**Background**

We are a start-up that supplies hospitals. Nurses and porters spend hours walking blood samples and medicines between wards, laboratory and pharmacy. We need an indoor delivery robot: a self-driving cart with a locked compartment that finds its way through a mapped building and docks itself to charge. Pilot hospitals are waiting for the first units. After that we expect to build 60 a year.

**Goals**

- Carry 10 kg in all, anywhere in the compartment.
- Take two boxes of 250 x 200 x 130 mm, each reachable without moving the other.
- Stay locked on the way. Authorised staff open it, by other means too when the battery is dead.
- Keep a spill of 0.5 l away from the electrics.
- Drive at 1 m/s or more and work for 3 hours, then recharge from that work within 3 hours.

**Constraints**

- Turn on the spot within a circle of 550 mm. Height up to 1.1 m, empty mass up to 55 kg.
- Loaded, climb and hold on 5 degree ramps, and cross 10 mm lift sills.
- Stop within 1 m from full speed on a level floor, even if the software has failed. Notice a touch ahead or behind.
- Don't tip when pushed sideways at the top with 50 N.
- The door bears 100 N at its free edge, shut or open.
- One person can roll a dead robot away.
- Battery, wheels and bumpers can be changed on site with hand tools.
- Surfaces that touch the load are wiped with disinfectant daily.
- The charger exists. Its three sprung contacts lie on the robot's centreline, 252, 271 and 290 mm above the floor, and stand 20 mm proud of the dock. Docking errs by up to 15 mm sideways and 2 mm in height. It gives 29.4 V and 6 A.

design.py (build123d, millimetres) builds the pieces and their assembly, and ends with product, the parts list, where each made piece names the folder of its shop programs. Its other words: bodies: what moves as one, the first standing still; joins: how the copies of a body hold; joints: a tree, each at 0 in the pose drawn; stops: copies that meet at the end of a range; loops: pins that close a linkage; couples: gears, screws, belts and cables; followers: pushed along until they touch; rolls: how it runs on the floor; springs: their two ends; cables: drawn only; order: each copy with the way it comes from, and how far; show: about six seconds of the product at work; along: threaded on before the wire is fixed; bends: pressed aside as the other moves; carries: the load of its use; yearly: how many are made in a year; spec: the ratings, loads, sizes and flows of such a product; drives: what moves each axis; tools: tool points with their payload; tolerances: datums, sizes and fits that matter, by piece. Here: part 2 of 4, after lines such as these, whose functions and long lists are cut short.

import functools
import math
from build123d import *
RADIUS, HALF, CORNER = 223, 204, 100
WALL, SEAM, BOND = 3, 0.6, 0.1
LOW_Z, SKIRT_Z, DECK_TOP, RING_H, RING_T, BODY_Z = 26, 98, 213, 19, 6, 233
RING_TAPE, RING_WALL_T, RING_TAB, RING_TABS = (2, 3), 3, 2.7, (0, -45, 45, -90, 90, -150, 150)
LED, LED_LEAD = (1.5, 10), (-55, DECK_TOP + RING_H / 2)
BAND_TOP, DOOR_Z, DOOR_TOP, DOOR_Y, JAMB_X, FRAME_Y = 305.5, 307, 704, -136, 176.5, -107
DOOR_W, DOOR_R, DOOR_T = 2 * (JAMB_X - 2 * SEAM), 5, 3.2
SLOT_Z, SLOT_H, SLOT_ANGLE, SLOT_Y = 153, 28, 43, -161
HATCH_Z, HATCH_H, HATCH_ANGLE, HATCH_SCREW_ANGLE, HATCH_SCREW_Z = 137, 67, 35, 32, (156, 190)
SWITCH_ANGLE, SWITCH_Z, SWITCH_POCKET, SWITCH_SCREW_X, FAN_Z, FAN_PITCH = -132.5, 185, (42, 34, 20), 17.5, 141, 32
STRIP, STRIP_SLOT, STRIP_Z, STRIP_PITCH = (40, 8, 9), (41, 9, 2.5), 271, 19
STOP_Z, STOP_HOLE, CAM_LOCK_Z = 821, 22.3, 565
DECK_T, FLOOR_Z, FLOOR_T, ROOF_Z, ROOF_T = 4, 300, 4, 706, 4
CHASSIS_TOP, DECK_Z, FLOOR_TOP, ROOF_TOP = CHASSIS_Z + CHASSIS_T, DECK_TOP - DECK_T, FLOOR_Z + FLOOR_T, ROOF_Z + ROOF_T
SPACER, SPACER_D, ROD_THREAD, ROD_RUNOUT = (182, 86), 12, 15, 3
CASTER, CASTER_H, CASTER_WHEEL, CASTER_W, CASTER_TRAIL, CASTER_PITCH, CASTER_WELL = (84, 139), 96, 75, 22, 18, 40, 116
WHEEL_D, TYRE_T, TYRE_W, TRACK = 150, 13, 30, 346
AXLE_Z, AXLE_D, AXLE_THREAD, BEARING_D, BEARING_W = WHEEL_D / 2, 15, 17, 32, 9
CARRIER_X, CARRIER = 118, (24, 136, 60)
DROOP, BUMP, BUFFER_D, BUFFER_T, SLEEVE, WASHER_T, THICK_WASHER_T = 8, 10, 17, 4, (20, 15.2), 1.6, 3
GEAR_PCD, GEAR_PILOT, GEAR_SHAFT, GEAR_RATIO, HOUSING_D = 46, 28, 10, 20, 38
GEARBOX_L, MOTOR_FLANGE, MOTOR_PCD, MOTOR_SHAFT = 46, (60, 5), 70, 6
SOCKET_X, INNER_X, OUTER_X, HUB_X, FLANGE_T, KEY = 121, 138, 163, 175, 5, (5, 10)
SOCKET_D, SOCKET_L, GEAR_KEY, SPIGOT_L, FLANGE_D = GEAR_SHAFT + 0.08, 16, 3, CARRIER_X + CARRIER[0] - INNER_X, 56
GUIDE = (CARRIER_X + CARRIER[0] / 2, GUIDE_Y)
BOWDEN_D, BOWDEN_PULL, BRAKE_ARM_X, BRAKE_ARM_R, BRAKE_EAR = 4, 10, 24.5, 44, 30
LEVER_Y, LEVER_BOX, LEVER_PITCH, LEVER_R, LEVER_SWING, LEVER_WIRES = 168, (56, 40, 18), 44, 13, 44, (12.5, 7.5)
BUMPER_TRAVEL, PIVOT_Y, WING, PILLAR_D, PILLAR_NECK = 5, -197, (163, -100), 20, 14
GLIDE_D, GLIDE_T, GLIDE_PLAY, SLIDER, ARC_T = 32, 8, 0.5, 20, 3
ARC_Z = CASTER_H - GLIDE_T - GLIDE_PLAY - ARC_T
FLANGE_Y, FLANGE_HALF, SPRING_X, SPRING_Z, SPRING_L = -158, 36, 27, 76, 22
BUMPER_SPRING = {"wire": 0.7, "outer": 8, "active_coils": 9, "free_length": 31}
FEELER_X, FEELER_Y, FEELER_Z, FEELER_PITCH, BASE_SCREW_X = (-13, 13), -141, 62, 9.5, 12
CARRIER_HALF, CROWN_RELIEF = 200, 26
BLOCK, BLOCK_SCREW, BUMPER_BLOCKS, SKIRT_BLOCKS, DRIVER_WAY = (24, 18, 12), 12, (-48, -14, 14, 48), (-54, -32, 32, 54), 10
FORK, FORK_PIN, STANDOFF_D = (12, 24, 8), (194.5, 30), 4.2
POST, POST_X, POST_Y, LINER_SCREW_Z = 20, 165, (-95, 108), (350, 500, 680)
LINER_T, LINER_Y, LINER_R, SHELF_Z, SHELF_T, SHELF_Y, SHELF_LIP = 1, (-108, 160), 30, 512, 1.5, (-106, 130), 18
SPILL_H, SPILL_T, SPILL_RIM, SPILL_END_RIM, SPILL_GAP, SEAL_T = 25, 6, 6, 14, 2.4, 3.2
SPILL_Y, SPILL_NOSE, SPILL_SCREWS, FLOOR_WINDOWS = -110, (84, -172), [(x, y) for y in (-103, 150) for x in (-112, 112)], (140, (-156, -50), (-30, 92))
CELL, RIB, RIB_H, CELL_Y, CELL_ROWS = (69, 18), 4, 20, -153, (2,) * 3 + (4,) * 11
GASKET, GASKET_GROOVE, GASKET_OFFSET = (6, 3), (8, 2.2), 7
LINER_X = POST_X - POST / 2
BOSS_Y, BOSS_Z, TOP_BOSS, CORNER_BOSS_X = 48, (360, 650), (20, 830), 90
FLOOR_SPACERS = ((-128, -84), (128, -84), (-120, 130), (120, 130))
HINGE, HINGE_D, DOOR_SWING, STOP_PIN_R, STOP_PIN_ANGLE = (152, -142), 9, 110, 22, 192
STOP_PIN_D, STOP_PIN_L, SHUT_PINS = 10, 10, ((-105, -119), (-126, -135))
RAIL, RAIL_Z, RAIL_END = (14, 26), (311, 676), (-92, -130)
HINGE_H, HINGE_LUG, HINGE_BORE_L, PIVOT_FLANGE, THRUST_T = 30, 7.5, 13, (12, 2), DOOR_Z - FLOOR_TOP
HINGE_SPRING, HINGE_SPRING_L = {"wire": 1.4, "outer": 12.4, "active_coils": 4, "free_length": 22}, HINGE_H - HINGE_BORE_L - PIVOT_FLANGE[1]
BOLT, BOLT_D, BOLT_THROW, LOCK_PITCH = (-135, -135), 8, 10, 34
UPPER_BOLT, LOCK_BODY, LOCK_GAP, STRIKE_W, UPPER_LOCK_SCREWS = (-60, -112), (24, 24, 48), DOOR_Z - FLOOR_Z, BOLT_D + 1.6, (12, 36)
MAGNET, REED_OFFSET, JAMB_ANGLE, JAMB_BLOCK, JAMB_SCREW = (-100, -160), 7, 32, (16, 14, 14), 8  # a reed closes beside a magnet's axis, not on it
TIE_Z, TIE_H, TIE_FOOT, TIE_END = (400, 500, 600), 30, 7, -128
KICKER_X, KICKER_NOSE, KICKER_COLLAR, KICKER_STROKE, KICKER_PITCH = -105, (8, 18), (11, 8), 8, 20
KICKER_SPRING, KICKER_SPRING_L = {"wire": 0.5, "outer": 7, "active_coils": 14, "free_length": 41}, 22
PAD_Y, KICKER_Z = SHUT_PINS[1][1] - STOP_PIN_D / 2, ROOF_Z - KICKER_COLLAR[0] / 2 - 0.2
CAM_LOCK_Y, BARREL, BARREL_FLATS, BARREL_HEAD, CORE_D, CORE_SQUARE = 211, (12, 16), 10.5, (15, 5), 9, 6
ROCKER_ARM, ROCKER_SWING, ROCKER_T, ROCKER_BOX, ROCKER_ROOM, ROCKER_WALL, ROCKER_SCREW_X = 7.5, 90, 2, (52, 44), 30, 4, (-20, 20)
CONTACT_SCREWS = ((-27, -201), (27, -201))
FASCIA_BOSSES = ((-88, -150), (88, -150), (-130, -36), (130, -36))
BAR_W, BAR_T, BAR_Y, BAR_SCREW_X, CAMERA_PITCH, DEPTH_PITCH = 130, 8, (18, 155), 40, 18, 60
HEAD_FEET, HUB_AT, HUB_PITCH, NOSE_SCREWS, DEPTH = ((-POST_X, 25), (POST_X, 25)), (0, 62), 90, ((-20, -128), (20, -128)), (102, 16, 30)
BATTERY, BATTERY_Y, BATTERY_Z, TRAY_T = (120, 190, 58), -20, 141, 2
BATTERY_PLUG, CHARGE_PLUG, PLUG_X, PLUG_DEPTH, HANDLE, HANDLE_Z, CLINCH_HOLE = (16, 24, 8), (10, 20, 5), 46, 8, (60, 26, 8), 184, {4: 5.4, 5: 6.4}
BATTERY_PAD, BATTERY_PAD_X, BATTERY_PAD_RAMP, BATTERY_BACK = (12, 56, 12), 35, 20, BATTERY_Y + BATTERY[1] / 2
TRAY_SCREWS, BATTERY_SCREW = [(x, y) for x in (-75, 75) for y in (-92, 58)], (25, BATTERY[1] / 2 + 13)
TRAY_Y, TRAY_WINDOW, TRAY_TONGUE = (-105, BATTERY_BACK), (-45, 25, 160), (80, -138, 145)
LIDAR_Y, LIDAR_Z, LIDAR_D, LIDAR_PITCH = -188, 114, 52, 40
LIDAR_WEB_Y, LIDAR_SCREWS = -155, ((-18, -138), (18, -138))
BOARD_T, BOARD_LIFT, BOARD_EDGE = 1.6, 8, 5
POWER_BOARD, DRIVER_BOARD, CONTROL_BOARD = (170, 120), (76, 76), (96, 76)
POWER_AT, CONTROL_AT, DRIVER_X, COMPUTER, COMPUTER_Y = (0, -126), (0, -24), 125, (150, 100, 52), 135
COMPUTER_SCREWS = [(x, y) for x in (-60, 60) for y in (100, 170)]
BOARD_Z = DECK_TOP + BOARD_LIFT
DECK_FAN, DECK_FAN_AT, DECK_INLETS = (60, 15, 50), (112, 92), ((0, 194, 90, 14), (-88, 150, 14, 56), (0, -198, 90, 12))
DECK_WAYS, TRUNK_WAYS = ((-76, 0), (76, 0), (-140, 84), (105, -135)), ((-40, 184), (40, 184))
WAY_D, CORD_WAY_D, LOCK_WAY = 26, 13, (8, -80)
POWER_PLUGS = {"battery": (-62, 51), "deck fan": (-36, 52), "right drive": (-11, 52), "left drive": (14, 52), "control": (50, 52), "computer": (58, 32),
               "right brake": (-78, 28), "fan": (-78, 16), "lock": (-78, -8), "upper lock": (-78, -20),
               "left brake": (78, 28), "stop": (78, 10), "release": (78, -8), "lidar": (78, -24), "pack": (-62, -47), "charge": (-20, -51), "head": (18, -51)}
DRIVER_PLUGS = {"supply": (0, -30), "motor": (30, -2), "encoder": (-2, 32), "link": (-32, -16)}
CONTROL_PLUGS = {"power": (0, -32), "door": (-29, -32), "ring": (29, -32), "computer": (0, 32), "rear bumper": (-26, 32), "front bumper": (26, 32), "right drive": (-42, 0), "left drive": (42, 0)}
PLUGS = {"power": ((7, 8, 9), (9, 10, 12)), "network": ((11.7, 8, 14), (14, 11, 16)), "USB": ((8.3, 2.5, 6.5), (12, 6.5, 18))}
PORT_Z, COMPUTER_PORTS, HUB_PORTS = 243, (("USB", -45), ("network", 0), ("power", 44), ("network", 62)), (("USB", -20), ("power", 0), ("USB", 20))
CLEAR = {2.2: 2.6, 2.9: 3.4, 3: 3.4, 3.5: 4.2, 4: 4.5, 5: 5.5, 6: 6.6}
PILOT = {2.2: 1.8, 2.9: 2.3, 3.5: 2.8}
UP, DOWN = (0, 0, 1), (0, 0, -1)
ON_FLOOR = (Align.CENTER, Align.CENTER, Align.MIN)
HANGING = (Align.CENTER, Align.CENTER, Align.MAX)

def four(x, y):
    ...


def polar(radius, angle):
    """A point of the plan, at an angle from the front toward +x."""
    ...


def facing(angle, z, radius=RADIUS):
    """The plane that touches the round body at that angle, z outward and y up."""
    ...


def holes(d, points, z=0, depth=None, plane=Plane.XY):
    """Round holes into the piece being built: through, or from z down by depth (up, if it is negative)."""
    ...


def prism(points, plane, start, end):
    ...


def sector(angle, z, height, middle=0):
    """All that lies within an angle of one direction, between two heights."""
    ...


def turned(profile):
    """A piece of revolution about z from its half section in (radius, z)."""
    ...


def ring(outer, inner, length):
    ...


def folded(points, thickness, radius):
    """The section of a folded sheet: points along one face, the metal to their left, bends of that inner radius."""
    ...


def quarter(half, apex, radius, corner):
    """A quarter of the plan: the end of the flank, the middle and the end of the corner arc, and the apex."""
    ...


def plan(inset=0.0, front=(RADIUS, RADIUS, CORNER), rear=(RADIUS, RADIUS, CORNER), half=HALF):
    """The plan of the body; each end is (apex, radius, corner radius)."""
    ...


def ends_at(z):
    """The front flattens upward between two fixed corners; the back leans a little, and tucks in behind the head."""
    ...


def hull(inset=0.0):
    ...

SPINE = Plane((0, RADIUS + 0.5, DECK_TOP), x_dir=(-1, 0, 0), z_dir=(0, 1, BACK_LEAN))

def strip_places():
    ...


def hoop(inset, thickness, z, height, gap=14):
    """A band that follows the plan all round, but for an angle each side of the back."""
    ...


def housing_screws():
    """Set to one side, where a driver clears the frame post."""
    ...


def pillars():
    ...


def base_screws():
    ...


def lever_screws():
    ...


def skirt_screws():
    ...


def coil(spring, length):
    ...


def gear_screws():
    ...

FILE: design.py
AXLE_L = (TRACK + TYRE_W) / 2 - 0.5 - SOCKET_X
KEY_AT = (HUB_X + (TRACK + TYRE_W) / 2) / 2 - SOCKET_X


def make_axle():
    """A socket for the gearbox shaft, the two bearing seats, and the keyed seat of the hub.
    The shaft floats 0.05 each way in the socket, more than the pilots let it stray, so its key passes torque alone."""
    head, hub, r = INNER_X - SOCKET_X, HUB_X - SOCKET_X - 2, AXLE_D / 2
    with BuildPart() as axle:
        add(turned([(SOCKET_D / 2 + 0.4, 0), (9, 0), (9.5, 0.5), (9.5, head), (r + 0.005, head), (r + 0.005, hub), (r - 0.01, hub), (r - 0.01, AXLE_L - 0.5), (r - 0.5, AXLE_L),
                    (3, AXLE_L), (3, AXLE_L - AXLE_THREAD), (2.5, AXLE_L - AXLE_THREAD), (2.5, AXLE_L - AXLE_THREAD - ROD_RUNOUT), (0, AXLE_L - AXLE_THREAD - ROD_RUNOUT),
                    (0, SOCKET_L), (SOCKET_D / 2, SOCKET_L), (SOCKET_D / 2, 0.4)]))
        with BuildSketch(Plane.YZ.offset(-GEAR_SHAFT / 2 + 1)):
            SlotOverall(2 * SOCKET_L - 2, GEAR_KEY, rotation=90)
        extrude(amount=-10, mode=Mode.SUBTRACT)
        with BuildSketch(Plane.YZ.offset(-r + 3)):
            with Locations((0, KEY_AT)):
                SlotOverall(KEY[1], KEY[0], rotation=90)
        extrude(amount=-10, mode=Mode.SUBTRACT)
    return axle.part


def make_hub_key():
    with BuildPart() as key:
        with BuildSketch(Plane.YZ):
            SlotOverall(KEY[1] - 0.1, KEY[0] - 0.02, rotation=90)
        extrude(amount=-KEY[0])
    return key.part


HUB_HOLE_D, KEYWAY = 22, AXLE_D / 2 + 2.3
HUB_R, HUB_POCKET, HUB_HOLES = WHEEL_D / 2 - TYRE_T, HUB_X - (TRACK - TYRE_W) / 2, [polar(36, angle) for angle in range(0, 360, 60)]


def make_wheel_hub():
    r = AXLE_D / 2
    with BuildPart() as hub:
        add(turned([(HUB_R - 4, 0), (HUB_R - 1, 0), (HUB_R, 1), (HUB_R, TYRE_W), (r, TYRE_W), (r, HUB_POCKET + 0.5), (r + 0.5, HUB_POCKET), (HUB_R - 4, HUB_POCKET)]))
        with Locations((-KEYWAY, 0, 0)):
            Box(r, KEY[0], TYRE_W, align=(Align.MIN, Align.CENTER, Align.MIN), mode=Mode.SUBTRACT)
        holes(HUB_HOLE_D, HUB_HOLES)
    return hub.part


def make_tyre():
    with BuildPart() as tyre:
        add(ring(WHEEL_D, 2 * HUB_R - 3, TYRE_W))
        fillet(tyre.edges().filter_by(GeomType.CIRCLE).group_by(SortBy.RADIUS)[-1], 5)
    return tyre.part


def make_wide_washer():
    return ring(18, 6.4, WASHER_T)


def make_thick_washer():
    return ring(17, 6.4, THICK_WASHER_T)


# Gearbox and motor are bought; z = 0 is the face of the gearbox

def motor_screws():
    return [polar(MOTOR_PCD / 2, angle) for angle in range(45, 360, 90)]


def motor_flange(z, thick, hole):
    with BuildPart() as flange:
        with BuildSketch(Plane.XY.offset(z)):
            RectangleRounded(MOTOR_FLANGE[0], MOTOR_FLANGE[0], 4)
            Circle(10, mode=Mode.SUBTRACT)
        extrude(amount=thick)
        holes(hole, motor_screws())
    return flange.part


def make_gearbox_housing():
    pilot = GEAR_PILOT / 2 - 0.01
    with BuildPart() as housing:
        add(turned([(10, -38), (28, -38), (28, 0), (pilot, 0), (pilot, 2), (7.55, 2), (7.55, -16), (22, -16), (22, -33), (10, -33)]))
        add(motor_flange(-GEARBOX_L, 8, 4))
        holes(4, gear_screws(), 0, 8)
    return housing.part


def make_gearbox_output():
    with BuildPart() as output:
        add(turned([(0, -28), (21, -28), (21, -16.1), (7.5, -16.1), (7.5, 2), (GEAR_SHAFT / 2 - 0.01, 2), (GEAR_SHAFT / 2 - 0.01, 18), (0, 18)]))
        with BuildSketch(Plane.YZ):
            with Locations((0, 10.5)):
                SlotOverall(13, GEAR_KEY - 0.02, rotation=90)
        extrude(amount=-GEAR_SHAFT / 2 - 1.4)
    return output.part


def make_gearbox_input():
    """The sun gear, which is bonded to the motor's shaft with retaining compound."""
    return turned([(0, -28.5), (12, -28.5), (12, -32.9), (9.9, -32.9), (9.9, -43), (MOTOR_SHAFT / 2 + 0.02, -43), (MOTOR_SHAFT / 2 + 0.02, -31), (0, -31)])


def make_motor_stator():
    back = -GEARBOX_L - MOTOR_FLANGE[1]
    with BuildPart() as stator:
        add(turned([(3.05, -84), (27.5, -84), (28.5, -83), (28.5, back), (10, back), (10, -GEARBOX_L), (9.98, -GEARBOX_L), (9.98, -44), (3.05, -44), (3.05, back), (18.5, back - 1), (18.5, -79), (3.05, -79)]))
        add(motor_flange(back, MOTOR_FLANGE[1], CLEAR[4]))
    return stator.part


def make_motor_rotor():
    r = MOTOR_SHAFT / 2
    return turned([(0, -110), (r, -110), (r, -78.9), (18, -78.9), (18, -52.1), (r, -52.1), (r, -32), (0, -32)])


def make_motor_brake():
    """The sheath of the release cable stands on either of its two ears."""
    arm = BRAKE_ARM_X - CARRIER_X
    with BuildPart() as brake:
        add(turned([(3.1, -102), (25, -102), (25, arm - 1.6), (22, arm - 1.6), (22, arm + 1.6), (25, arm + 1.6), (25, -84), (3.1, -84)]))
        half = [(-10, 12), (6 - BRAKE_ARM_R, 12), (6 - BRAKE_ARM_R, BRAKE_EAR), (-5 - BRAKE_ARM_R, BRAKE_EAR)]
        add(prism(half + [(x, -y) for x, y in half[::-1]], Plane.XY, arm + 3, arm + 5))
        with Locations(*[(-BRAKE_ARM_R, way * (BRAKE_EAR - 1), arm + 0.5) for way in (-1, 1)]):
            Box(10, 2, 9)
        holes(BOWDEN_D + 0.2, [(-BRAKE_ARM_R, arm)], plane=Plane.XZ)
    return brake.part


def make_brake_release_arm():
    """Turned either way, its cam lifts the armature off the disc."""
    with BuildPart() as arm:
        with BuildSketch(Plane.XY.offset(BRAKE_ARM_X - CARRIER_X)):
            Circle(27)
            Rectangle(BRAKE_ARM_R + 5, 10, align=(Align.MAX, Align.CENTER))
            Circle(22.05, mode=Mode.SUBTRACT)
        extrude(amount=1.5, both=True)
    return arm.part


def make_brake_lever_housing():
    with BuildPart() as housing:
        Box(*LEVER_BOX, align=ON_FLOOR)
        fillet(housing.edges().filter_by(Axis.Z), 3)
        holes(2 * LEVER_R + 4.1, [(0, 0)], LEVER_BOX[2] - 2.9, LEVER_BOX[2] - 6.8)
        with Locations((0, 0, 3.9)):
            Box(2 * LEVER_R + 2, LEVER_BOX[1], 4.7, align=(Align.CENTER, Align.MIN, Align.MIN), mode=Mode.SUBTRACT)
        holes(BOWDEN_D + 0.2, [(LEVER_R, z) for z in LEVER_WIRES], 0, -LEVER_BOX[1], Plane.XZ)
        holes(4, [(x, 0) for x, _ in lever_screws()], 0, -8)
    return housing.part


def make_brake_lever():
    with BuildPart() as lever:
        with Locations((0, 0, 4)):
            Cylinder(LEVER_R + 2, LEVER_BOX[2] - 7, align=ON_FLOOR)
        with BuildSketch(Plane.XY.offset(4)):
            SlotCenterPoint((0, 24), (0, 48), 8)
        extrude(amount=4.5)
    return lever.part


def make_motor_encoder():
    return turned([(0, -114), (19, -114), (20, -113), (20, -102), (3.1, -102), (3.1, -111), (0, -111)])


# ---------------------------------------------------------------- bumper mechanism, drawn at the front

# The springs seat the carrier on both wing pillars, 326 mm apart. A push from ahead lifts it off both; one from the side tilts it about the far one.
# Three pairs of acetal glides, 97 mm apart along its travel, keep it level under a low push.
BUMPER_SWING = round(math.degrees(math.asin(BUMPER_TRAVEL / 2 / WING[0])), 2)


def feeler_screws():
    return [(x + way * FEELER_PITCH / 2, FEELER_Y) for x in FEELER_X for way in (-1, 1)]


def make_bumper_base():
    """Hangs under the castor bridge, and holds two springs and two switches."""
    low, y = FEELER_Z + 6.4, FEELER_Y + 1
    with BuildPart() as base:
        with Locations((0, y, low)):
            Box(2 * FLANGE_HALF, 18, 15, align=ON_FLOOR)
            Box(2 * BASE_SCREW_X + 12, 18, CASTER_H - low, align=ON_FLOOR)
        holes(BUMPER_SPRING["outer"] + 0.8, [(-SPRING_X, SPRING_Z), (SPRING_X, SPRING_Z)], -FLANGE_Y - SPRING_L, -14, Plane.XZ)
        holes(PILOT[3.5], base_screws(), CASTER_H, 10)
        holes(PILOT[2.2], feeler_screws(), low, -9)
    return base.part


def make_slider():
    """Turns on the middle pillar; its square neck runs in the carrier's slot, which lies on its flange at z = 0."""
    with BuildPart() as slider:
        with BuildSketch():
            RectangleRounded(GLIDE_D, GLIDE_D, 4)
        extrude(amount=-GLIDE_T)
        with BuildSketch():
            RectangleRounded(SLIDER, SLIDER, 1.5)
        extrude(amount=ARC_T - 0.3)
        Hole(PILLAR_NECK / 2 + 0.1)
    return slider.part


def make_bumper_glide():
    return ring(GLIDE_D, PILLAR_NECK + 0.2, GLIDE_T)


def bumper_screws():
    return [polar(RADIUS - BOND - BLOCK_SCREW, angle) for angle in BUMPER_BLOCKS]


def make_bumper_carrier():
    edge = FLANGE_Y - 2 * ARC_T - 1
    with BuildPart() as carrier:
        with BuildSketch(Plane.XY.offset(ARC_Z)):
            add(plan(SEAM))
            Rectangle(2 * CARRIER_HALF, 500, mode=Mode.INTERSECT)
            with Locations((0, WING[1] + 15)):
                Rectangle(500, 400, align=(Align.CENTER, Align.MIN), mode=Mode.SUBTRACT)
            with Locations((0, edge)):
                RectangleRounded(2 * CASTER[0] + 60, 200, 26, align=(Align.CENTER, Align.MIN), mode=Mode.SUBTRACT)
            with Locations(*[(way * CASTER[0], -CASTER[1] - BUMPER_TRAVEL) for way in (-1, 1)]):
                Circle(CROWN_RELIEF, mode=Mode.SUBTRACT)
            with Locations((0, PIVOT_Y + SLIDER / 2 + 0.5)):
                RectangleRounded(SLIDER + 0.3, SLIDER + BUMPER_TRAVEL + 0.5, 1, align=(Align.CENTER, Align.MAX), mode=Mode.SUBTRACT)
            with Locations(*[(x, y + PILLAR_NECK / 2) for x, y in pillars()[1:]]):
                RectangleRounded(PILLAR_NECK + 4, PILLAR_NECK + BUMPER_TRAVEL, 2, align=(Align.CENTER, Align.MAX), mode=Mode.SUBTRACT)
        extrude(amount=ARC_T)
        flange = folded([(edge - 5, ARC_Z), (FLANGE_Y - ARC_T, ARC_Z), (FLANGE_Y - ARC_T, FEELER_Z)], ARC_T, ARC_T)
        extrude(Plane.YZ * flange, FLANGE_HALF, both=True)
        holes(4, bumper_screws())
        holes(DRIVER_WAY, skirt_screws())
    return carrier.part


def make_bumper_spring():
    return coil(BUMPER_SPRING, SPRING_L)


def make_bumper_switch():
    with BuildPart() as body:
        with Locations((0, -2, 0)):
            Box(20, 10, 6.4, align=ON_FLOOR)
        holes(2.4, [(-FEELER_PITCH / 2, 0), (FEELER_PITCH / 2, 0)])
    return body.part


def make_switch_lever():
    """Bent at assembly to trip after 0.8 mm; a side push moves both levers by 2 or more, a push from ahead by 5."""
    reach = FLANGE_Y - FEELER_Y
    with BuildPart() as lever:
        extrude(Plane.XY.offset(1.2) * folded([(-9, -7), (-9, -9), (15, reach), (19, reach)], 0.3, 0.5), 3.8, dir=UP)
    return lever.part


def bonded_block(radius, hole):
    """Bonded to the inside of a wall of that radius, which lies toward -y; a screw from below holds it."""
    with BuildPart() as block:
        Box(*BLOCK, align=(Align.CENTER, Align.MIN, Align.MAX))
        with Locations((0, radius, 0)):
            Cylinder(radius, 50, mode=Mode.INTERSECT)
        holes(hole, [(0, BLOCK_SCREW)])
    return block.part


def make_bumper_block():
    return bonded_block(RADIUS - BOND, CLEAR[4])


def make_cover_block():
    return bonded_block(RADIUS - WALL - BOND, PILOT[3.5])


def make_skirt_fork():
    """Bonded to the flank of a skirt, which lies at x = 0; it slides onto a pin under the deck, and keeps the flank in line."""
    x, slot, mouth = FORK_PIN[0] - (HALF - WALL - BOND), STANDOFF_D + 0.3, FORK[1] / 2
    with BuildPart() as fork:
        Box(*FORK, align=(Align.MAX, Align.CENTER, Align.CENTER))
        with BuildSketch():
            SlotCenterPoint((x, mouth), (x, -1), slot)
            Polygon((x, mouth - 9), (x + slot / 2 + 2, mouth + 0.5), (x - slot / 2 - 2, mouth + 0.5), align=None)
        extrude(amount=FORK[2], both=True, mode=Mode.SUBTRACT)
    return fork.part


BRACKET_ANGLE, BRACKET_R = HATCH_ANGLE - 0.5, RADIUS - WALL - BOND - BLOCK_SCREW


def make_hatch_bracket():
    """Bonded behind an edge of the hatch opening."""
    offset = BRACKET_ANGLE - HATCH_SCREW_ANGLE
    with BuildPart() as bracket:
        with Locations((0, 0, HATCH_Z)):
            add(ring(2 * (RADIUS - WALL - BOND), 2 * (BRACKET_R - 5), DECK_Z - 1 - HATCH_Z))
        add(sector(4.5, 0, 300), mode=Mode.INTERSECT)
        with Locations(*[facing(way * offset, z) for way in (-1, 1) for z in HATCH_SCREW_Z]):
            Cylinder(PILOT[2.9] / 2, 50, mode=Mode.SUBTRACT)
    return bracket.part


# ---------------------------------------------------------------- deck and what it carries

def post_places():
    return [(way * POST_X, y) for y in POST_Y for way in (-1, 1)]


def board_holes(size):
    x, y = size[0] / 2 - BOARD_EDGE, size[1] / 2 - BOARD_EDGE
    return four(x, y) + [(0, -y), (0, y)] * (size == POWER_BOARD)


BOARDS = {"power": (Pos(*POWER_AT, BOARD_Z), POWER_BOARD, POWER_PLUGS), "control": (Pos(*CONTROL_AT, BOARD_Z), CONTROL_BOARD, CONTROL_PLUGS),
          "left": (Pos(DRIVER_X, 0, BOARD_Z), DRIVER_BOARD, DRIVER_PLUGS), "right": (Pos(-DRIVER_X, 0, BOARD_Z) * Rot(0, 0, 180), DRIVER_BOARD, DRIVER_PLUGS)}


def standoff_places():
    return [tuple((place * Pos(x, y)).position)[:2] for place, size, _ in BOARDS.values() for x, y in board_holes(size)]


def deck_fan_screws():
    return [(DECK_FAN_AT[0] + x, DECK_FAN_AT[1] + y) for x, y in four(DECK_FAN[2] / 2, DECK_FAN[2] / 2)]


def ring_tabs(z, play=0.0):
    """The tabs of the LED wall or, with play, their slots."""
    band = hoop(RING_T + RING_TAPE[0] - play, RING_WALL_T + 2 * play, z, DECK_T)
    return [band & sector(RING_TAB + play, z, DECK_T, angle) for angle in RING_TABS]


def make_deck():
    with BuildPart() as deck:
        with BuildSketch():
            add(plan(WALL + 0.5))
            for x, y, wide, deep in DECK_INLETS:
                with Locations((x, y)):
                    RectangleRounded(wide, deep, 5, mode=Mode.SUBTRACT)
        extrude(amount=DECK_T)
        add(ring_tabs(0, 0.25), mode=Mode.SUBTRACT)
        holes(WAY_D, DECK_WAYS)
        holes(DECK_FAN[0] - 4, [DECK_FAN_AT])
        holes(CLEAR[6], [*four(*GUIDE), *four(*SPACER), *FLOOR_SPACERS])
        holes(CLEAR[5], post_places())
        holes(CLEAR[4], COMPUTER_SCREWS + housing_screws())
        holes(STANDOFF_D, standoff_places() + four(*FORK_PIN))
        holes(4, [*TRAY_SCREWS, *LIDAR_SCREWS, *deck_fan_screws()])
    return deck.part


def battery_screws():
    return [(x, BATTERY_Y + y) for x, y in four(*BATTERY_SCREW)]

def make_battery_tray():
    """Hangs from the deck by four legs, between which the drives' leads rise; its tongue takes the clamps, and leads the pack toward the hatch."""
    side, low, high = BATTERY[0] / 2 + 1 + TRAY_T, BATTERY_Z - TRAY_T, DECK_Z - TRAY_T
    (near, far), (start, end, sill), (wide, tip, tail) = TRAY_Y, TRAY_WINDOW, TRAY_TONGUE
    with BuildPart() as tray:
        section = folded([(-side - 21, high), (-side, high), (-side, low), (side, low), (side, high), (side + 21, high)], TRAY_T, TRAY_T)
        extrude(Plane.XZ.offset(-near) * section, far - near, dir=(0, 1, 0))
        with BuildSketch(Plane.YZ):
            with Locations(((start + end) / 2, sill)):
                RectangleRounded(end - start, 100, 8, align=(Align.CENTER, Align.MIN))
        extrude(amount=2 * side, both=True, mode=Mode.SUBTRACT)
        with BuildSketch(Plane.XY.offset(low)):
            with Locations((0, (tip + tail) / 2)):
                RectangleRounded(wide, tail - tip, 5)
        extrude(amount=TRAY_T)
        holes(CLEAR[4], TRAY_SCREWS)
        holes(CLINCH_HOLE[4], battery_screws())
    return tray.part


def make_clinch_nut(d):
    shank, head = CLINCH_HOLE[d] / 2, {4: 7.9, 5: 8.7}[d] / 2
    return turned([(d / 2, -0.9), (shank, -0.9), (shank, 0), (head, 0), (head, 2), (d / 2, 2)])


def make_thumb_screw():
    return turned([(0, -6), (1.6, -6), (2, -5.6), (2, 0), (4, 0), (4, 6), (7.5, 6), (8, 6.5), (8, 9), (7.5, 9.5), (0, 9.5)])


def make_battery_clamp():
    with BuildPart() as clamp:
        extrude(Plane.YZ * folded([(0, 24), (0, 0), (22, 0)], TRAY_T, TRAY_T), 36, both=True)
        holes(CLEAR[4], [(way * BATTERY_SCREW[0], BATTERY_SCREW[1] - BATTERY[1] / 2) for way in (-1, 1)])
    return clamp.part


def make_battery():
    with BuildPart() as pack:
        Box(*BATTERY, align=ON_FLOOR)
        fillet(pack.edges(), 4)
        with BuildSketch(Plane.XY.offset(HANDLE_Z - BATTERY_Z)):
            with Locations((0, BATTERY[1] / 2)):
                RectangleRounded(HANDLE[0], 2 * HANDLE[1], 12)
                RectangleRounded(HANDLE[0] - 14, 2 * HANDLE[1] - 14, 5, mode=Mode.SUBTRACT)
        extrude(amount=HANDLE[2])
        for way, plug_size in ((-1, BATTERY_PLUG), (1, CHARGE_PLUG)):
            with Locations((way * PLUG_X, BATTERY[1] / 2 - PLUG_DEPTH, HANDLE_Z - BATTERY_Z)):
                Box(*[size - 0.02 for size in plug_size], align=(Align.CENTER, Align.MIN, Align.CENTER), mode=Mode.SUBTRACT)
    return pack.part


def make_battery_plug(size):
    with BuildPart() as plug:
        Box(*size, align=(Align.CENTER, Align.MIN, Align.CENTER))
    return plug.part


def make_battery_pad():
    """Soft polyurethane foam with a polyester skin; the pack slides in under its ramp and squeezes it by 2 mm, 20 N at most."""
    wide, long, high = BATTERY_PAD
    with BuildPart() as pad:
        with BuildSketch(Plane.YZ):
            Polygon((-long / 2, 0), (-long / 2, -high), (long / 2 - BATTERY_PAD_RAMP, -high), (long / 2, -high / 2), (long / 2, 0), align=None)
        extrude(amount=wide / 2, both=True)
    return pad.part


def make_lidar_bracket():
    low, web = LIDAR_Z - 2, LIDAR_WEB_Y
    with BuildPart() as bracket:
        extrude(Plane.YZ * folded([(LIDAR_Y - 22, low), (web, low), (web, DECK_Z - 2), (web + 26, DECK_Z - 2)], 2, 2), 28, both=True)
        holes(CLEAR[3], [(way * LIDAR_PITCH / 2, LIDAR_Y) for way in (-1, 1)])
        holes(CLEAR[4], LIDAR_SCREWS)
        holes(22, [(0, LIDAR_Z + 19)], plane=Plane.XZ)
    return bracket.part


def make_lidar():
    with BuildPart() as lidar:
        Box(LIDAR_D, LIDAR_D, SLOT_Z - WALL - 1 - LIDAR_Z, align=ON_FLOOR)
        fillet(lidar.edges().filter_by(Axis.Z), 6)
        Cylinder(LIDAR_D / 2 - 0.5, SLOT_Z + SLOT_H - 1 - LIDAR_Z, align=ON_FLOOR)
        holes(3, [(way * LIDAR_PITCH / 2, 0) for way in (-1, 1)], 0, -6)
    return lidar.part


def make_plug(kind):
    """Its nose lies under z = 0, where the socket's springs hold it; latch and key are left out."""
    nose_size, grip = PLUGS[kind]
    with BuildPart() as plug:
        Box(*nose_size, align=HANGING)
        Box(*grip, align=ON_FLOOR)
    return plug.part


def sockets(plane, ports):
    """A row of sockets into the piece being built."""
    for kind, x in ports:
        wide, high, deep = PLUGS[kind][0]
        with Locations(plane.location * Pos(x, 0)):
            Box(wide - 0.02, high - 0.02, deep + 0.5, align=HANGING, mode=Mode.SUBTRACT)


COMPUTER_FACE, HUB_FACE = Plane((0, -COMPUTER[1] / 2, PORT_Z - DECK_TOP), x_dir=(1, 0, 0), z_dir=(0, -1, 0)), Plane((0, 0, 0), x_dir=(1, 0, 0), z_dir=DOWN)


def make_computer():
    wide, deep, high = COMPUTER
    with BuildPart() as computer:
        Box(wide, deep, high, align=ON_FLOOR)
        fillet(computer.edges().filter_by(Axis.Z), 5)
        with Locations((0, 0, high)):
            with GridLocations(8, 0, 17, 1):
                Box(5, deep, 8, align=HANGING, mode=Mode.SUBTRACT)
        holes(4, [(x, y - COMPUTER_Y) for x, y in COMPUTER_SCREWS], 0, -6)
        sockets(COMPUTER_FACE, COMPUTER_PORTS)
    return computer.part


def board(size):
    with BuildPart() as bare:
        with BuildSketch():
            RectangleRounded(*size, 3)
        extrude(amount=BOARD_T)
        holes(3.2, board_holes(size))
    return bare.part


def make_power_board():
    return board(POWER_BOARD)


def make_motor_driver_board():
    return board(DRIVER_BOARD)


def make_control_board():
    return board(CONTROL_BOARD)


def make_standoff():
    return ring(STANDOFF_D, 3, DECK_T + BOARD_LIFT)


def make_grommet(sheet):
    r = WAY_D / 2
    return turned([(r - 2, -2), (r + 3, -2), (r + 3, 0), (r, 0), (r, sheet), (r + 3, sheet), (r + 3, sheet + 2), (r - 2, sheet + 2)])


def make_cord_grommet():
    """A flanged rubber bush, pushed in from above."""
    r = CORD_WAY_D / 2
    return turned([(r - 2, -2), (r - 0.5, -2), (r + 0.3, -1), (r + 0.3, DECK_T), (r + 2, DECK_T), (r + 2, DECK_T + 2), (r - 2, DECK_T + 2)])


def make_led_wall():
    """Stands in slots of the deck; it carries the LED strip, which shines outward, and the light ring."""
    with BuildPart() as wall:
        add(hoop(RING_T + RING_TAPE[0], RING_WALL_T, DECK_TOP, RING_H))
        add(ring_tabs(DECK_Z))
        holes(6, [LED_LEAD], HALF, 20, Plane.YZ)
    return wall.part


def make_ring_tape():
    """Lets the acrylic grow on its wall."""
    return hoop(RING_T, RING_TAPE[0], 0, RING_TAPE[1])


def make_led_strip():
    return hoop(RING_T + RING_TAPE[0] - LED[0], LED[0], LED_LEAD[1] - LED[1] / 2, LED[1], 16)


def make_main_switch():
    with BuildPart() as body:
        Box(42, 28, 30, align=HANGING)
        holes(10.1, [(0, 0)], 0, 8)
        holes(14.2, [(0, 0)], -4.9, 3.1)
        holes(3, [(-SWITCH_SCREW_X, 0), (SWITCH_SCREW_X, 0)], 0, 7)
    return body.part


def make_switch_knob():
    with BuildPart() as knob:
        add(turned([(0, -8), (7, -8), (7, -5), (5, -5), (5, 4), (13.5, 4), (13.5, 11), (12, 13), (0, 13)]))
        with BuildSketch(Plane.XY.offset(12)):
            SlotOverall(25, 7, rotation=90)
        extrude(amount=8)
    return knob.part


def make_fan(size, thick, pitch, hole):
    with BuildPart() as fan:
        with BuildSketch():
            RectangleRounded(size, size, 3)
            Circle(size / 2 - 1, mode=Mode.SUBTRACT)
            Circle(0.225 * size)
            with PolarLocations(0.35 * size, 7):
                Rectangle(0.31 * size, 0.1 * size, rotation=25)
        extrude(amount=-thick)
        holes(hole, four(pitch / 2, pitch / 2))
    return fan.part


def make_fan_guard():
    with BuildPart() as guard:
        with BuildSketch():
            RectangleRounded(40, 40, 3)
            with GridLocations(0, 5, 1, 5):
                SlotOverall(34, 3.5, mode=Mode.SUBTRACT)
        extrude(amount=-1)
        holes(CLEAR[2.9], four(FAN_PITCH / 2, FAN_PITCH / 2))
    return guard.part


# ---------------------------------------------------------------- frame and compartment

def make_frame_post():
    """20 x 20 slot profile, tapped M5 at both ends."""
    length = ROOF_Z - DECK_TOP
    with BuildPart() as post:
        with BuildSketch():
            RectangleRounded(POST, POST, 1)
            with PolarLocations(0, 4):
                Polygon((10, -3), (10, 3), (8.2, 3), (8.2, 5.5), (6.6, 5.5), (3.9, 2.8), (3.9, -2.8), (6.6, -5.5), (8.2, -5.5), (8.2, -3), align=None, mode=Mode.SUBTRACT)
            Circle(2.1, mode=Mode.SUBTRACT)
        extrude(amount=length)
        holes(5, [(0, 0)], length, 14)
        holes(5, [(0, 0)], 0, -14)
    return post.part


def make_slot_nut():
    """The face of the post lies at z = 0, the slot runs along x; its sprung ball bears on the slot's floor, so that it stays where it is pushed."""
    half = [(2.9, -0.3), (2.9, -1.8), (5.2, -1.8), (5.2, -3.3), (3.5, -5)]
    with BuildPart() as nut:
        add(prism(half + [(-y, z) for y, z in half[::-1]], Plane.YZ, -5, 9))
        with Locations((5.5, 0, -4.6)):
            Sphere(1.5)
        holes(4, [(0, 0)])
    return nut.part


def back_boss(z):
    """Bonded to the inside of the back cover, and screwed from inside the compartment."""
    inside = SPINE.location * Pos(0, 0, -WALL - RADIUS) * Rot(-90, 0, 0)
    with BuildPart() as boss:
        with BuildSketch(Plane.XZ.offset(-LINER_Y[1])):
            with Locations((0, z)):
                SlotOverall(40, 16, rotation=90)
        extrude(amount=-70)
        with Locations(inside):
            Cylinder(RADIUS - BOND, 1500, mode=Mode.INTERSECT)
        holes(PILOT[3.5], [(0, z)], -LINER_Y[1], 14, Plane.XZ)
    return boss.part


def make_lower_back_boss():
    return back_boss(BOSS_Z[0])


def make_upper_back_boss():
    return back_boss(BOSS_Z[1])


def jamb_blocks():
    x, y = HALF - CORNER, -quarter(HALF, RADIUS, RADIUS, CORNER)[0][1]
    return [Pos(way * x, y, ROOF_Z) * Rot(0, 0, way * (90 - JAMB_ANGLE)) * Pos(0, -CORNER + WALL + BOND) for way in (-1, 1)]


def jamb_screws():
    return [tuple((place * Pos(0, JAMB_SCREW)).position)[:2] for place in jamb_blocks()]


def stop_pin():
    return HINGE[0] + STOP_PIN_R * math.cos(math.radians(STOP_PIN_ANGLE)), HINGE[1] + STOP_PIN_R * math.sin(math.radians(STOP_PIN_ANGLE))


def stop_pins():
    """On the floor, then under the roof: the pin that holds the open door, and the one that it shuts against."""
    return [[stop_pin(), shut] for shut in SHUT_PINS]


def kicker_screws():
    return [(KICKER_X + way * KICKER_PITCH / 2, PAD_Y + 26) for way in (-1, 1)]


def lock_screws():
    return [(BOLT[0] + way * LOCK_PITCH / 2, BOLT[1]) for way in (-1, 1)]


def upper_lock_screws():
    return [(UPPER_BOLT[0] + along, UPPER_BOLT[1]) for along in UPPER_LOCK_SCREWS]


def make_compartment_floor():
    """With the spill tray lifted out, its windows show the fuses and the plugs of boards and computer."""
    wide, *windows = FLOOR_WINDOWS
    with BuildPart() as floor:
        with BuildSketch():
            add(plan(2 * WALL, *ends_at(FLOOR_TOP)))
            with Locations(*[(x + math.copysign(20, x), y) for x, y in post_places()]):
                RectangleRounded(POST + 41, POST + 1, 1, mode=Mode.SUBTRACT)
            with Locations(HINGE):
                Circle(HINGE_LUG)
            for front, back in windows:
                with Locations((0, (front + back) / 2)):
                    RectangleRounded(wide, back - front, 8, mode=Mode.SUBTRACT)
        extrude(amount=FLOOR_T)
        holes(WAY_D, TRUNK_WAYS)
        holes(BOLT_D + 0.5, [BOLT])
        holes(CLEAR[6], FLOOR_SPACERS)
        holes(CLINCH_HOLE[5], [HINGE])
        holes(CLEAR[5], stop_pins()[0])
        holes(CLEAR[4], [*lock_screws(), *CONTACT_SCREWS])
        holes(4, SPILL_SCREWS)
    return floor.part


def spill_outline(inset, end_inset, corner=None):
    """Follows the liner, and reaches forward between the hinge and the lock."""
    gap = LINER_T + SPILL_GAP
    half, back, front, nose_x, nose_y = LINER_X - gap - inset, LINER_Y[1] - gap - end_inset, SPILL_Y + max(end_inset, 0), SPILL_NOSE[0] - inset, SPILL_NOSE[1] + inset
    side = [(nose_x, nose_y), (nose_x, front), (half, front), (half, back)]
    face = Face(Wire.make_polygon(side + [(-x, y) for x, y in side[::-1]]))
    face = face.fillet_2d(10, face.vertices().filter_by(lambda v: v.Y < 0))
    return face.fillet_2d(corner or LINER_R - gap - inset, face.vertices().filter_by(lambda v: v.Y > 0))


def spill_well():
    return spill_outline(SPILL_RIM, SPILL_END_RIM, 10)


def spill_cells():
    return [((k - (count - 1) / 2) * (CELL[0] + RIB), CELL_Y + row * (CELL[1] + RIB)) for row, count in enumerate(CELL_ROWS) for k in range(count)]


def round_windows(offset):
    """An outline round both windows of the floor."""
    wide, (front, _), (_, back) = FLOOR_WINDOWS
    with BuildSketch() as outline:
        with Locations((0, (front + back) / 2)):
            RectangleRounded(wide + 2 * offset, back - front + 2 * offset, 8 + offset)
    return outline.sketch


def gasket_band(wide, thick):
    """Hangs from the bottom of the tray's groove."""
    with BuildPart() as band:
        with BuildSketch(Plane.XY.offset(GASKET_GROOVE[1])):
            add(round_windows(GASKET_OFFSET + wide / 2))
            add(round_windows(GASKET_OFFSET - wide / 2), mode=Mode.SUBTRACT)
        extrude(amount=-thick)
    return band.part


def make_spill_tray():
    """The closed floor of the compartment. The load stands on its ribs; the cells between them hold 0.8 l, and 0.7 l in a full stop.
    The rim stands over the ribs, and the screws stand in the rim, outside the wet face."""
    with BuildPart() as tray:
        extrude(spill_outline(0, 0), SPILL_H, dir=UP)
        extrude(Pos(0, 0, RIB_H) * spill_well(), SPILL_H, dir=UP, mode=Mode.SUBTRACT)
        with BuildSketch(Plane.XY.offset(SPILL_T)):
            with Locations(*spill_cells()):
                SlotOverall(*CELL)
        extrude(amount=SPILL_H, mode=Mode.SUBTRACT)
        add(gasket_band(*GASKET_GROOVE), mode=Mode.SUBTRACT)
        holes(14, FLOOR_SPACERS, 0, -3.6)
        holes(5, SPILL_SCREWS)
    return tray.part


def make_tray_gasket():
    """Seals the tray to the floor round its windows; the tray's screws squeeze it by a good quarter."""
    return gasket_band(*GASKET)


def make_tray_seal():
    """The liner squeezes it by a quarter, so that what runs down the walls ends in the tray."""
    with BuildPart() as seal:
        with BuildSketch(Plane.XY.offset(SPILL_H)):
            add(spill_outline(-SEAL_T, -SEAL_T))
            add(spill_outline(0, 0), mode=Mode.SUBTRACT)
            with Locations((0, SPILL_Y + 10)):
                Rectangle(400, 400, align=(Align.CENTER, Align.MIN), mode=Mode.INTERSECT)
        extrude(amount=-9)
    return seal.part


def make_roof():
    with BuildPart() as roof:
        with BuildSketch():
            add(plan(2 * WALL, *ends_at(ROOF_TOP)))
            with Locations((0, -162)):
                Rectangle(400, 50, align=(Align.CENTER, Align.MAX), mode=Mode.SUBTRACT)
            with Locations(HINGE):
                Circle(HINGE_LUG)
        extrude(amount=ROOF_T)
        holes(WAY_D, TRUNK_WAYS)
        holes(CLINCH_HOLE[5], [HINGE])
        holes(CLEAR[5], [*post_places(), *stop_pins()[1]])
        holes(CORD_WAY_D, [LOCK_WAY])
        holes(CLEAR[4], [*FASCIA_BOSSES, *upper_lock_screws(), *jamb_screws(), *kicker_screws()])
        holes(4, [*NOSE_SCREWS, *HEAD_FEET])
    return roof.part


def make_liner():
    front, back = LINER_Y
    with BuildPart() as liner:
        section = folded([(LINER_X, front), (LINER_X, back), (-LINER_X, back), (-LINER_X, front)], LINER_T, LINER_R - LINER_T)
        extrude(Plane.XY.offset(FLOOR_TOP + 0.5) * section, ROOF_Z - FLOOR_TOP - 1, dir=UP)
        holes(CLEAR[5], [(y, z) for y in POST_Y for z in LINER_SCREW_Z], plane=Plane.YZ)
        holes(CLEAR[4], [(y, z) for y in (-BOSS_Y, BOSS_Y) for z in BOSS_Z], plane=Plane.YZ)
        holes(CLEAR[4], [(x, z) for x in (-CORNER_BOSS_X, 0, CORNER_BOSS_X) for z in BOSS_Z] + [(x, CAM_LOCK_Z) for x in ROCKER_SCREW_X], plane=Plane.XZ)
    return liner.part


def make_shelf():
    """Its lips keep the load on it when the robot brakes."""
    side, low, under, lip = LINER_X - LINER_T - SHELF_T, LINER_SCREW_Z[1] - 9, SHELF_Z - SHELF_T, SHELF_Z + SHELF_LIP
    front, back = SHELF_Y
    with BuildPart() as shelf:
        section = folded([(-side, low), (-side, under), (side, under), (side, low)], SHELF_T, SHELF_T)
        extrude(Plane.XZ.offset(-front - 2 * SHELF_T - 1) * section, back - front - 4 * SHELF_T - 2, dir=(0, 1, 0))
        extrude(Plane.YZ * folded([(front, lip), (front, under), (back, under), (back, lip)], SHELF_T, SHELF_T), side - 2 * SHELF_T, both=True)
        fillet(shelf.edges().filter_by(Axis.Y).group_by(Axis.Z)[-1], 6)
        holes(CLEAR[4], [(y, LINER_SCREW_Z[1]) for y in POST_Y], plane=Plane.YZ)
    return shelf.part


BOSS_D, BOSS_L = 18, HALF - WALL - BOND - LINER_X


def make_panel_boss():
    with BuildPart() as boss:
        Cylinder(BOSS_D / 2, BOSS_L, align=ON_FLOOR)
        holes(PILOT[3.5], [(0, 0)], 0, -14)
    return boss.part


@functools.cache
def corner_seat(z):
    """Length, mitre and roll of the boss that reaches from the back of the liner to the inside of the left side panel."""
    point, normal = max(hull(WALL + BOND + 0.1).find_intersection_points(Axis((CORNER_BOSS_X, 0, z), (0, 1, 0))), key=lambda hit: hit[0].Y)
    return round(point.Y - LINER_Y[1] - 0.1, 1), round(math.degrees(math.acos(abs(normal.Y))), 1), round(math.degrees(math.atan(normal.Z / normal.X)), 1)


def corner_boss(z):
    """Holds the rear edge of a side panel; it is rolled half round for the other side."""
    length, mitre, _ = corner_seat(z)
    with BuildPart() as boss:
        Cylinder(BOSS_D / 2, 2 * length, align=ON_FLOOR)
        split(bisect_by=Plane((0, 0, length), z_dir=(math.tan(math.radians(mitre)), 0, 1)), keep=Keep.BOTTOM)
        holes(PILOT[3.5], [(0, 0)], 0, -14)
    return boss.part


def make_lower_corner_boss():
    return corner_boss(BOSS_Z[0])


def make_upper_corner_boss():
    return corner_boss(BOSS_Z[1])


def make_jamb_block():
    with BuildPart() as block:
        Box(*JAMB_BLOCK, align=(Align.CENTER, Align.MIN, Align.MAX))
        with Locations((0, CORNER - WALL - BOND, 0)):
            Cylinder(CORNER - WALL - BOND, 50, mode=Mode.INTERSECT)
        holes(PILOT[3.5], [(0, JAMB_SCREW)])
    return block.part


def make_jamb_tie():
    """Screwed to the outer face of a front post, and bonded to the jamb; it is turned over for the other side."""
    face, y = POST_X + POST / 2, POST_Y[0]
    with BuildPart() as tie:
        with BuildSketch():
            Polygon((face, y + POST / 2), (face, TIE_END), (HALF, TIE_END), (HALF, FRAME_Y - 2), (face + TIE_FOOT + 7, FRAME_Y - 2), (face + TIE_FOOT, y - 7), (face + TIE_FOOT, y + POST / 2), align=None)
            with Locations((HALF - CORNER, -quarter(HALF, RADIUS, RADIUS, CORNER)[0][1])):
                Circle(CORNER - WALL - BOND, mode=Mode.INTERSECT)
        extrude(amount=TIE_H / 2, both=True)
        holes(CLEAR[4], [(y, 0)], plane=Plane.YZ)
    return tie.part


STRIP_GRIP, TERMINAL_SLEEVE_D, TERMINAL_T = 6, 5, 0.8


def make_terminal_sleeve():
    """Carries the screw's clamping force and the charging current past the plastic."""
    return ring(TERMINAL_SLEEVE_D, 3.2, STRIP_GRIP)


def make_ring_terminal():
    with BuildPart() as terminal:
        with BuildSketch():
            Circle(4)
            Rectangle(12, 4, align=(Align.MIN, Align.CENTER))
        extrude(amount=TERMINAL_T)
        holes(3.2, [(0, 0)])
    return terminal.part


def make_contact_block():
    """The insulator behind the band, which carries the three charging strips."""
    with BuildPart() as block:
        with Locations((0, -195, FLOOR_Z)):
            Box(68, 40, 58, align=(Align.CENTER, Align.MAX, Align.MAX))
        add(hull(WALL + BOND), mode=Mode.INTERSECT)
        for _, y, z in strip_places():
            with Locations((0, y + STRIP[2], z)):
                Box(STRIP[0] + 0.4, 20, STRIP[1] + 0.4, align=(Align.CENTER, Align.MAX, Align.CENTER), mode=Mode.SUBTRACT)
            with Locations((0, y + STRIP[2] + STRIP_GRIP, z)):
                Box(30, 30, 12, align=(Align.CENTER, Align.MIN, Align.CENTER), mode=Mode.SUBTRACT)
            holes(TERMINAL_SLEEVE_D + 0.3, [(0, z)], plane=Plane.XZ)
        holes(PILOT[3.5], CONTACT_SCREWS, FLOOR_Z, 12)
    return block.part


def hinge_block(face, high, rail_z, rail_end):
    """A hinge block with the rail that stiffens the door, which is bonded to the outer face of both; it reaches from its thrust face up or, if high is negative, down.
    A stop pin runs in the curved groove, whose end holds the open door. The groove is open to the side, so that a door ajar by up to 45 degrees comes off its pins."""
    x, y = HINGE
    wide, deep = STOP_PIN_D + 0.6, STOP_PIN_L - THRUST_T + 0.5
    end = STOP_PIN_ANGLE - DOOR_SWING + math.degrees((wide - STOP_PIN_D) / 2 / STOP_PIN_R)
    spoke = lambda radius, angle: (x + radius * math.cos(math.radians(angle)), y + radius * math.sin(math.radians(angle)))
    with BuildPart(mode=Mode.PRIVATE) as block:
        with Locations((rail_end, y + 2, rail_z)):
            Box(x - 20 - rail_end, 100, RAIL[1], align=(Align.MIN, Align.MAX, Align.MIN))
        add(hull(DOOR_T + BOND + RAIL[0]), mode=Mode.SUBTRACT)
        with BuildSketch(Plane.XY.offset(face)):
            with Locations(HINGE):
                Circle(STOP_PIN_R + 8)
            Polygon((x - 20, y + 22), (x - 55, y - 8), (x - 55, y - 70), (x, y - 30), align=None)
        extrude(amount=high)
        split(bisect_by=Plane.YZ.offset(x + 17), keep=Keep.BOTTOM)
        add(hull(DOOR_T + BOND), mode=Mode.INTERSECT)
        holes(HINGE_D + 0.1, [HINGE])
        with BuildSketch(Plane.XY.offset(face)):
            SlotArc(Edge.make_circle(STOP_PIN_R, Plane((*HINGE, 0)), end, STOP_PIN_ANGLE + 2), wide)
            Polygon(spoke(60, end + 5), spoke(80, 140), spoke(60, 175), spoke(STOP_PIN_R + wide / 2, 180), *[spoke(STOP_PIN_R, angle) for angle in (180, 150, 120, end + 5)], align=None)
        extrude(amount=math.copysign(deep, high), mode=Mode.SUBTRACT)
    return block.part


def make_lower_hinge_block():
    with BuildPart() as block:
        add(hinge_block(DOOR_Z, HINGE_H, RAIL_Z[0], RAIL_END[0] + BOND))
        holes(HINGE_SPRING["outer"] + 0.8, [HINGE], DOOR_Z + HINGE_BORE_L, -HINGE_H)
    return block.part


def make_upper_hinge_block():
    """The pad on the end of its rail lands on a stop pin and the kicker when the door is shut; its hook takes the upper bolt behind a ramp."""
    face, bolt, top = UPPER_BOLT[0] - LOCK_GAP, UPPER_BOLT[1], ROOF_Z - THRUST_T - 0.5
    hook = [(0, -50), (0, -STRIKE_W / 2), (-10, -STRIKE_W / 2), (-10, STRIKE_W / 2), (0, STRIKE_W / 2), (0, 7), (-11, 22), (-16, 22), (-16, -50)]
    with BuildPart() as block:
        add(prism([(face + u, bolt + v) for u, v in hook], Plane.XY, RAIL_Z[1], RAIL_Z[1] + RAIL[1]))
        with Locations((RAIL_END[1], PAD_Y, RAIL_Z[1])):
            Box(KICKER_X + 6 - RAIL_END[1], 24, DOOR_TOP - RAIL_Z[1], align=(Align.MIN, Align.MAX, Align.MIN))
        add(hull(DOOR_T + BOND), mode=Mode.INTERSECT)
        add(hinge_block(top, RAIL_Z[1] - top, RAIL_Z[1], RAIL_END[1]))
    return block.part


def make_door_stop_pin():
    with BuildPart() as pin:
        Cylinder(STOP_PIN_D / 2, STOP_PIN_L, align=ON_FLOOR)
        holes(5, [(0, 0)])
    return pin.part


def make_door_pivot():
    """A screw from inside the compartment clamps it on its thrust washer."""
    r, flange, bore, neck = HINGE_D / 2 - 0.1, PIVOT_FLANGE[0] / 2, 2.65, HINGE_H - PIVOT_FLANGE[1]
    return turned([(bore, 0), (r - 0.3, 0), (r, 0.3), (r, neck), (flange, neck), (flange, HINGE_H), (bore, HINGE_H)])


def make_thrust_washer():
    return ring(PIVOT_FLANGE[0], 5.3, THRUST_T)


def make_hinge_spring():
    """Presses the lower block on its washer with 44 N: about 150 N mm of friction keep the door where it is put."""
    return coil(HINGE_SPRING, HINGE_SPRING_L)


def make_strike_block():
    """Takes the bolt behind a ramp, lands on a stop pin, and carries the magnet of the door switch."""
    x, y = BOLT
    stop = SHUT_PINS[0][1] - STOP_PIN_D / 2
    with BuildPart() as block:
        add(prism([(x - 12, y - 80), (x + 43, y - 80), (x + 43, stop), (x + 20, stop), (x + 12, y + 19), (x - 12, y + 19)], Plane.XY, DOOR_Z, DOOR_Z + HINGE_H))
        add(hull(DOOR_T + BOND), mode=Mode.INTERSECT)
        add(prism([(y + 7, DOOR_Z), (y + 22, DOOR_Z), (y + 22, DOOR_Z + 11)], Plane.YZ, x - 13, x + 12), mode=Mode.SUBTRACT)
        add(prism([(y - 16, DOOR_Z + 12), (y + 6, DOOR_Z + 12), (y + 6, DOOR_Z + 31), (y - 16, DOOR_Z + 31)], Plane.YZ, x - 8, x + 38), mode=Mode.SUBTRACT)
        holes(STRIKE_W, [BOLT])
        holes(6.1, [MAGNET], DOOR_Z, -3)
    return block.part


def make_door_kicker():
    """A sprung plunger under the roof, its tip at z = 0; it opens the door by about 40 mm when the bolts are drawn."""
    with BuildPart() as plunger:
        Cylinder(KICKER_NOSE[0] / 2, KICKER_NOSE[1], align=HANGING)
        chamfer(plunger.edges().sort_by(Axis.Z)[-1], 1.5)
        with Locations((0, 0, -KICKER_NOSE[1])):
            Cylinder(KICKER_COLLAR[0] / 2, KICKER_COLLAR[1], align=HANGING)
    return plunger.part


def make_kicker_spring():
    return coil(KICKER_SPRING, KICKER_SPRING_L)


def make_kicker_housing():
    """Plunger and spring are laid into its channel, which the roof closes."""
    collar = PAD_Y + KICKER_NOSE[1]
    end = collar + KICKER_COLLAR[1] + KICKER_SPRING_L
    with BuildPart() as housing:
        with BuildSketch(Plane.XY.offset(ROOF_Z)):
            with Locations((KICKER_X, PAD_Y + 2)):
                RectangleRounded(KICKER_PITCH + 9, end + 2 - PAD_Y, 3, align=(Align.CENTER, Align.MIN))
        extrude(amount=-14)
        for d, start, stop in ((KICKER_NOSE[0], PAD_Y, collar), (KICKER_COLLAR[0], collar - KICKER_STROKE, collar + KICKER_COLLAR[1] + 1), (KICKER_SPRING["outer"] + 0.2, collar, end)):
            with BuildSketch(Plane.XZ.offset(-start)):
                SlotCenterPoint((KICKER_X, ROOF_Z), (KICKER_X, KICKER_Z), d + 0.4)
            extrude(amount=start - stop, mode=Mode.SUBTRACT)
        holes(PILOT[3.5], kicker_screws(), ROOF_Z, 11)
    return housing.part


# The key release is drawn as seen from behind, with z = 0 under the head of its cam lock

ROCKER_FACE = -BARREL[1] - 0.2
SHEATH_X = round(ROCKER_ARM * (1 + math.cos(math.radians(ROCKER_SWING / 2))) / 2, 1)
WIRE_Z = ROCKER_FACE - ROCKER_T - 1


def double_d(play):
    with BuildSketch() as section:
        Circle((BARREL[0] + play) / 2)
        Rectangle(BARREL_FLATS + play, 2 * BARREL[0], mode=Mode.INTERSECT)
    return section.sketch


def make_cam_lock():
    across, high = BARREL_HEAD
    with BuildPart() as barrel:
        Cylinder(across / 2, high, align=ON_FLOOR)
        chamfer(barrel.edges().sort_by(Axis.Z)[-1], 0.8)
        extrude(double_d(0), -BARREL[1])
        holes(CORE_D + 0.1, [(0, 0)])
        holes(CORE_D + 1.1, [(0, 0)], high, 2.1)
    return barrel.part


def make_cam_lock_core():
    """Its key comes out only where the bolts are thrown."""
    r, high = CORE_D / 2, BARREL_HEAD[1]
    with BuildPart() as core:
        add(turned([(0, ROCKER_FACE), (r, ROCKER_FACE), (r, high - 2), (r + 0.5, high - 2), (r + 0.5, high), (0, high)]))
        with Locations((0, 0, ROCKER_FACE)):
            Box(CORE_SQUARE, CORE_SQUARE, ROCKER_T - 0.2, align=HANGING)
        with Locations((0, 0, high)):
            Box(1.5, 6, 14, align=HANGING, mode=Mode.SUBTRACT)
        holes(4, [(0, 0)], ROCKER_FACE - ROCKER_T, -8)
    return core.part


def rocker_wires():
    """Where the wires of the lower and the upper lock hook into the rocker."""
    return [polar(way * ROCKER_ARM, 90 + ROCKER_SWING / 2) for way in (-1, 1)]


def make_lock_rocker():
    """The cam of the key lock; a quarter turn pulls 10.6 mm on both Bowden cables, and draws the bolts without power."""
    with BuildPart() as rocker:
        with BuildSketch():
            SlotCenterToCenter(2 * ROCKER_ARM, 13, rotation=ROCKER_SWING / 2)
            Rectangle(CORE_SQUARE + 0.2, CORE_SQUARE + 0.2, mode=Mode.SUBTRACT)
        extrude(amount=-ROCKER_T)
        holes(2, rocker_wires())
    return rocker.part


def make_rocker_housing():
    """The liner closes its open end, so nothing reaches the rocker from outside; it carries the cam lock, and floor and lid each seat a sheath."""
    deep = CAM_LOCK_Y - LINER_Y[1]
    with BuildPart() as housing:
        Box(*ROCKER_BOX, deep, align=HANGING)
        fillet(housing.edges().filter_by(Axis.Z), 3)
        with BuildSketch(Plane.XY.offset(-ROCKER_WALL)):
            RectangleRounded(ROCKER_ROOM, ROCKER_ROOM, 3)
        extrude(amount=-deep, mode=Mode.SUBTRACT)
        extrude(double_d(0.3), -ROCKER_WALL, mode=Mode.SUBTRACT)
        for way in (-1, 1):
            for d, depth in ((BOWDEN_D + 0.3, 4), (2, 8)):
                holes(d, [(way * SHEATH_X, WIRE_Z)], -way * ROCKER_BOX[1] / 2, -way * depth, Plane.XZ)
        holes(PILOT[3.5], [(x, 0) for x in ROCKER_SCREW_X], -deep, -14)
    return housing.part


def make_cam_lock_nut():
    with BuildPart() as nut:
        with BuildSketch():
            RegularPolygon(9, 6, major_radius=False)
            Circle(BARREL[0] / 2, mode=Mode.SUBTRACT)
        extrude(amount=6)
    return nut.part


def make_door_lock():
    with BuildPart() as lock:
        Box(LOCK_PITCH + 10, 24, 7, align=HANGING)
        Box(*LOCK_BODY, align=HANGING)
        holes(BOLT_D + 0.1, [(0, 0)], 0, 20 + BOLT_THROW)
        holes(4, [(-LOCK_PITCH / 2, 0), (LOCK_PITCH / 2, 0)])
    return lock.part


def make_upper_door_lock():
    """It lies on its side under the roof, and holds the top corner of the door."""
    with BuildPart() as lock:
        Box(*LOCK_BODY, align=HANGING)
        holes(BOLT_D + 0.1, [(0, 0)], 0, 20 + BOLT_THROW)
        holes(4, [(0, -along) for along in UPPER_LOCK_SCREWS], LOCK_BODY[0] / 2, 6, Plane.YZ)
    return lock.part


def make_lock_bolt():
    top = LOCK_GAP + BOLT_THROW - 2
    return turned([(0, -20), (BOLT_D / 2, -20), (BOLT_D / 2, top - 2), (BOLT_D / 2 - 2, top), (0, top)])


def make_module(wide, deep, high):
    """A small sealed unit that is bonded in place."""
    with BuildPart() as unit:
        with BuildSketch():
            RectangleRounded(wide, deep, 2)
        extrude(amount=-high)
    return unit.part


def make_magnet():
    with BuildPart() as magnet:
        Cylinder(3, 3, align=ON_FLOOR)
    return magnet.part

# ---------------------------------------------------------------- head

def bar_screws():
    return [(way * BAR_SCREW_X, y) for y in BAR_Y for way in (-1, 1)]


def hub_screws():
    return [(HUB_AT[0] + way * HUB_PITCH / 2, HUB_AT[1]) for way in (-1, 1)]
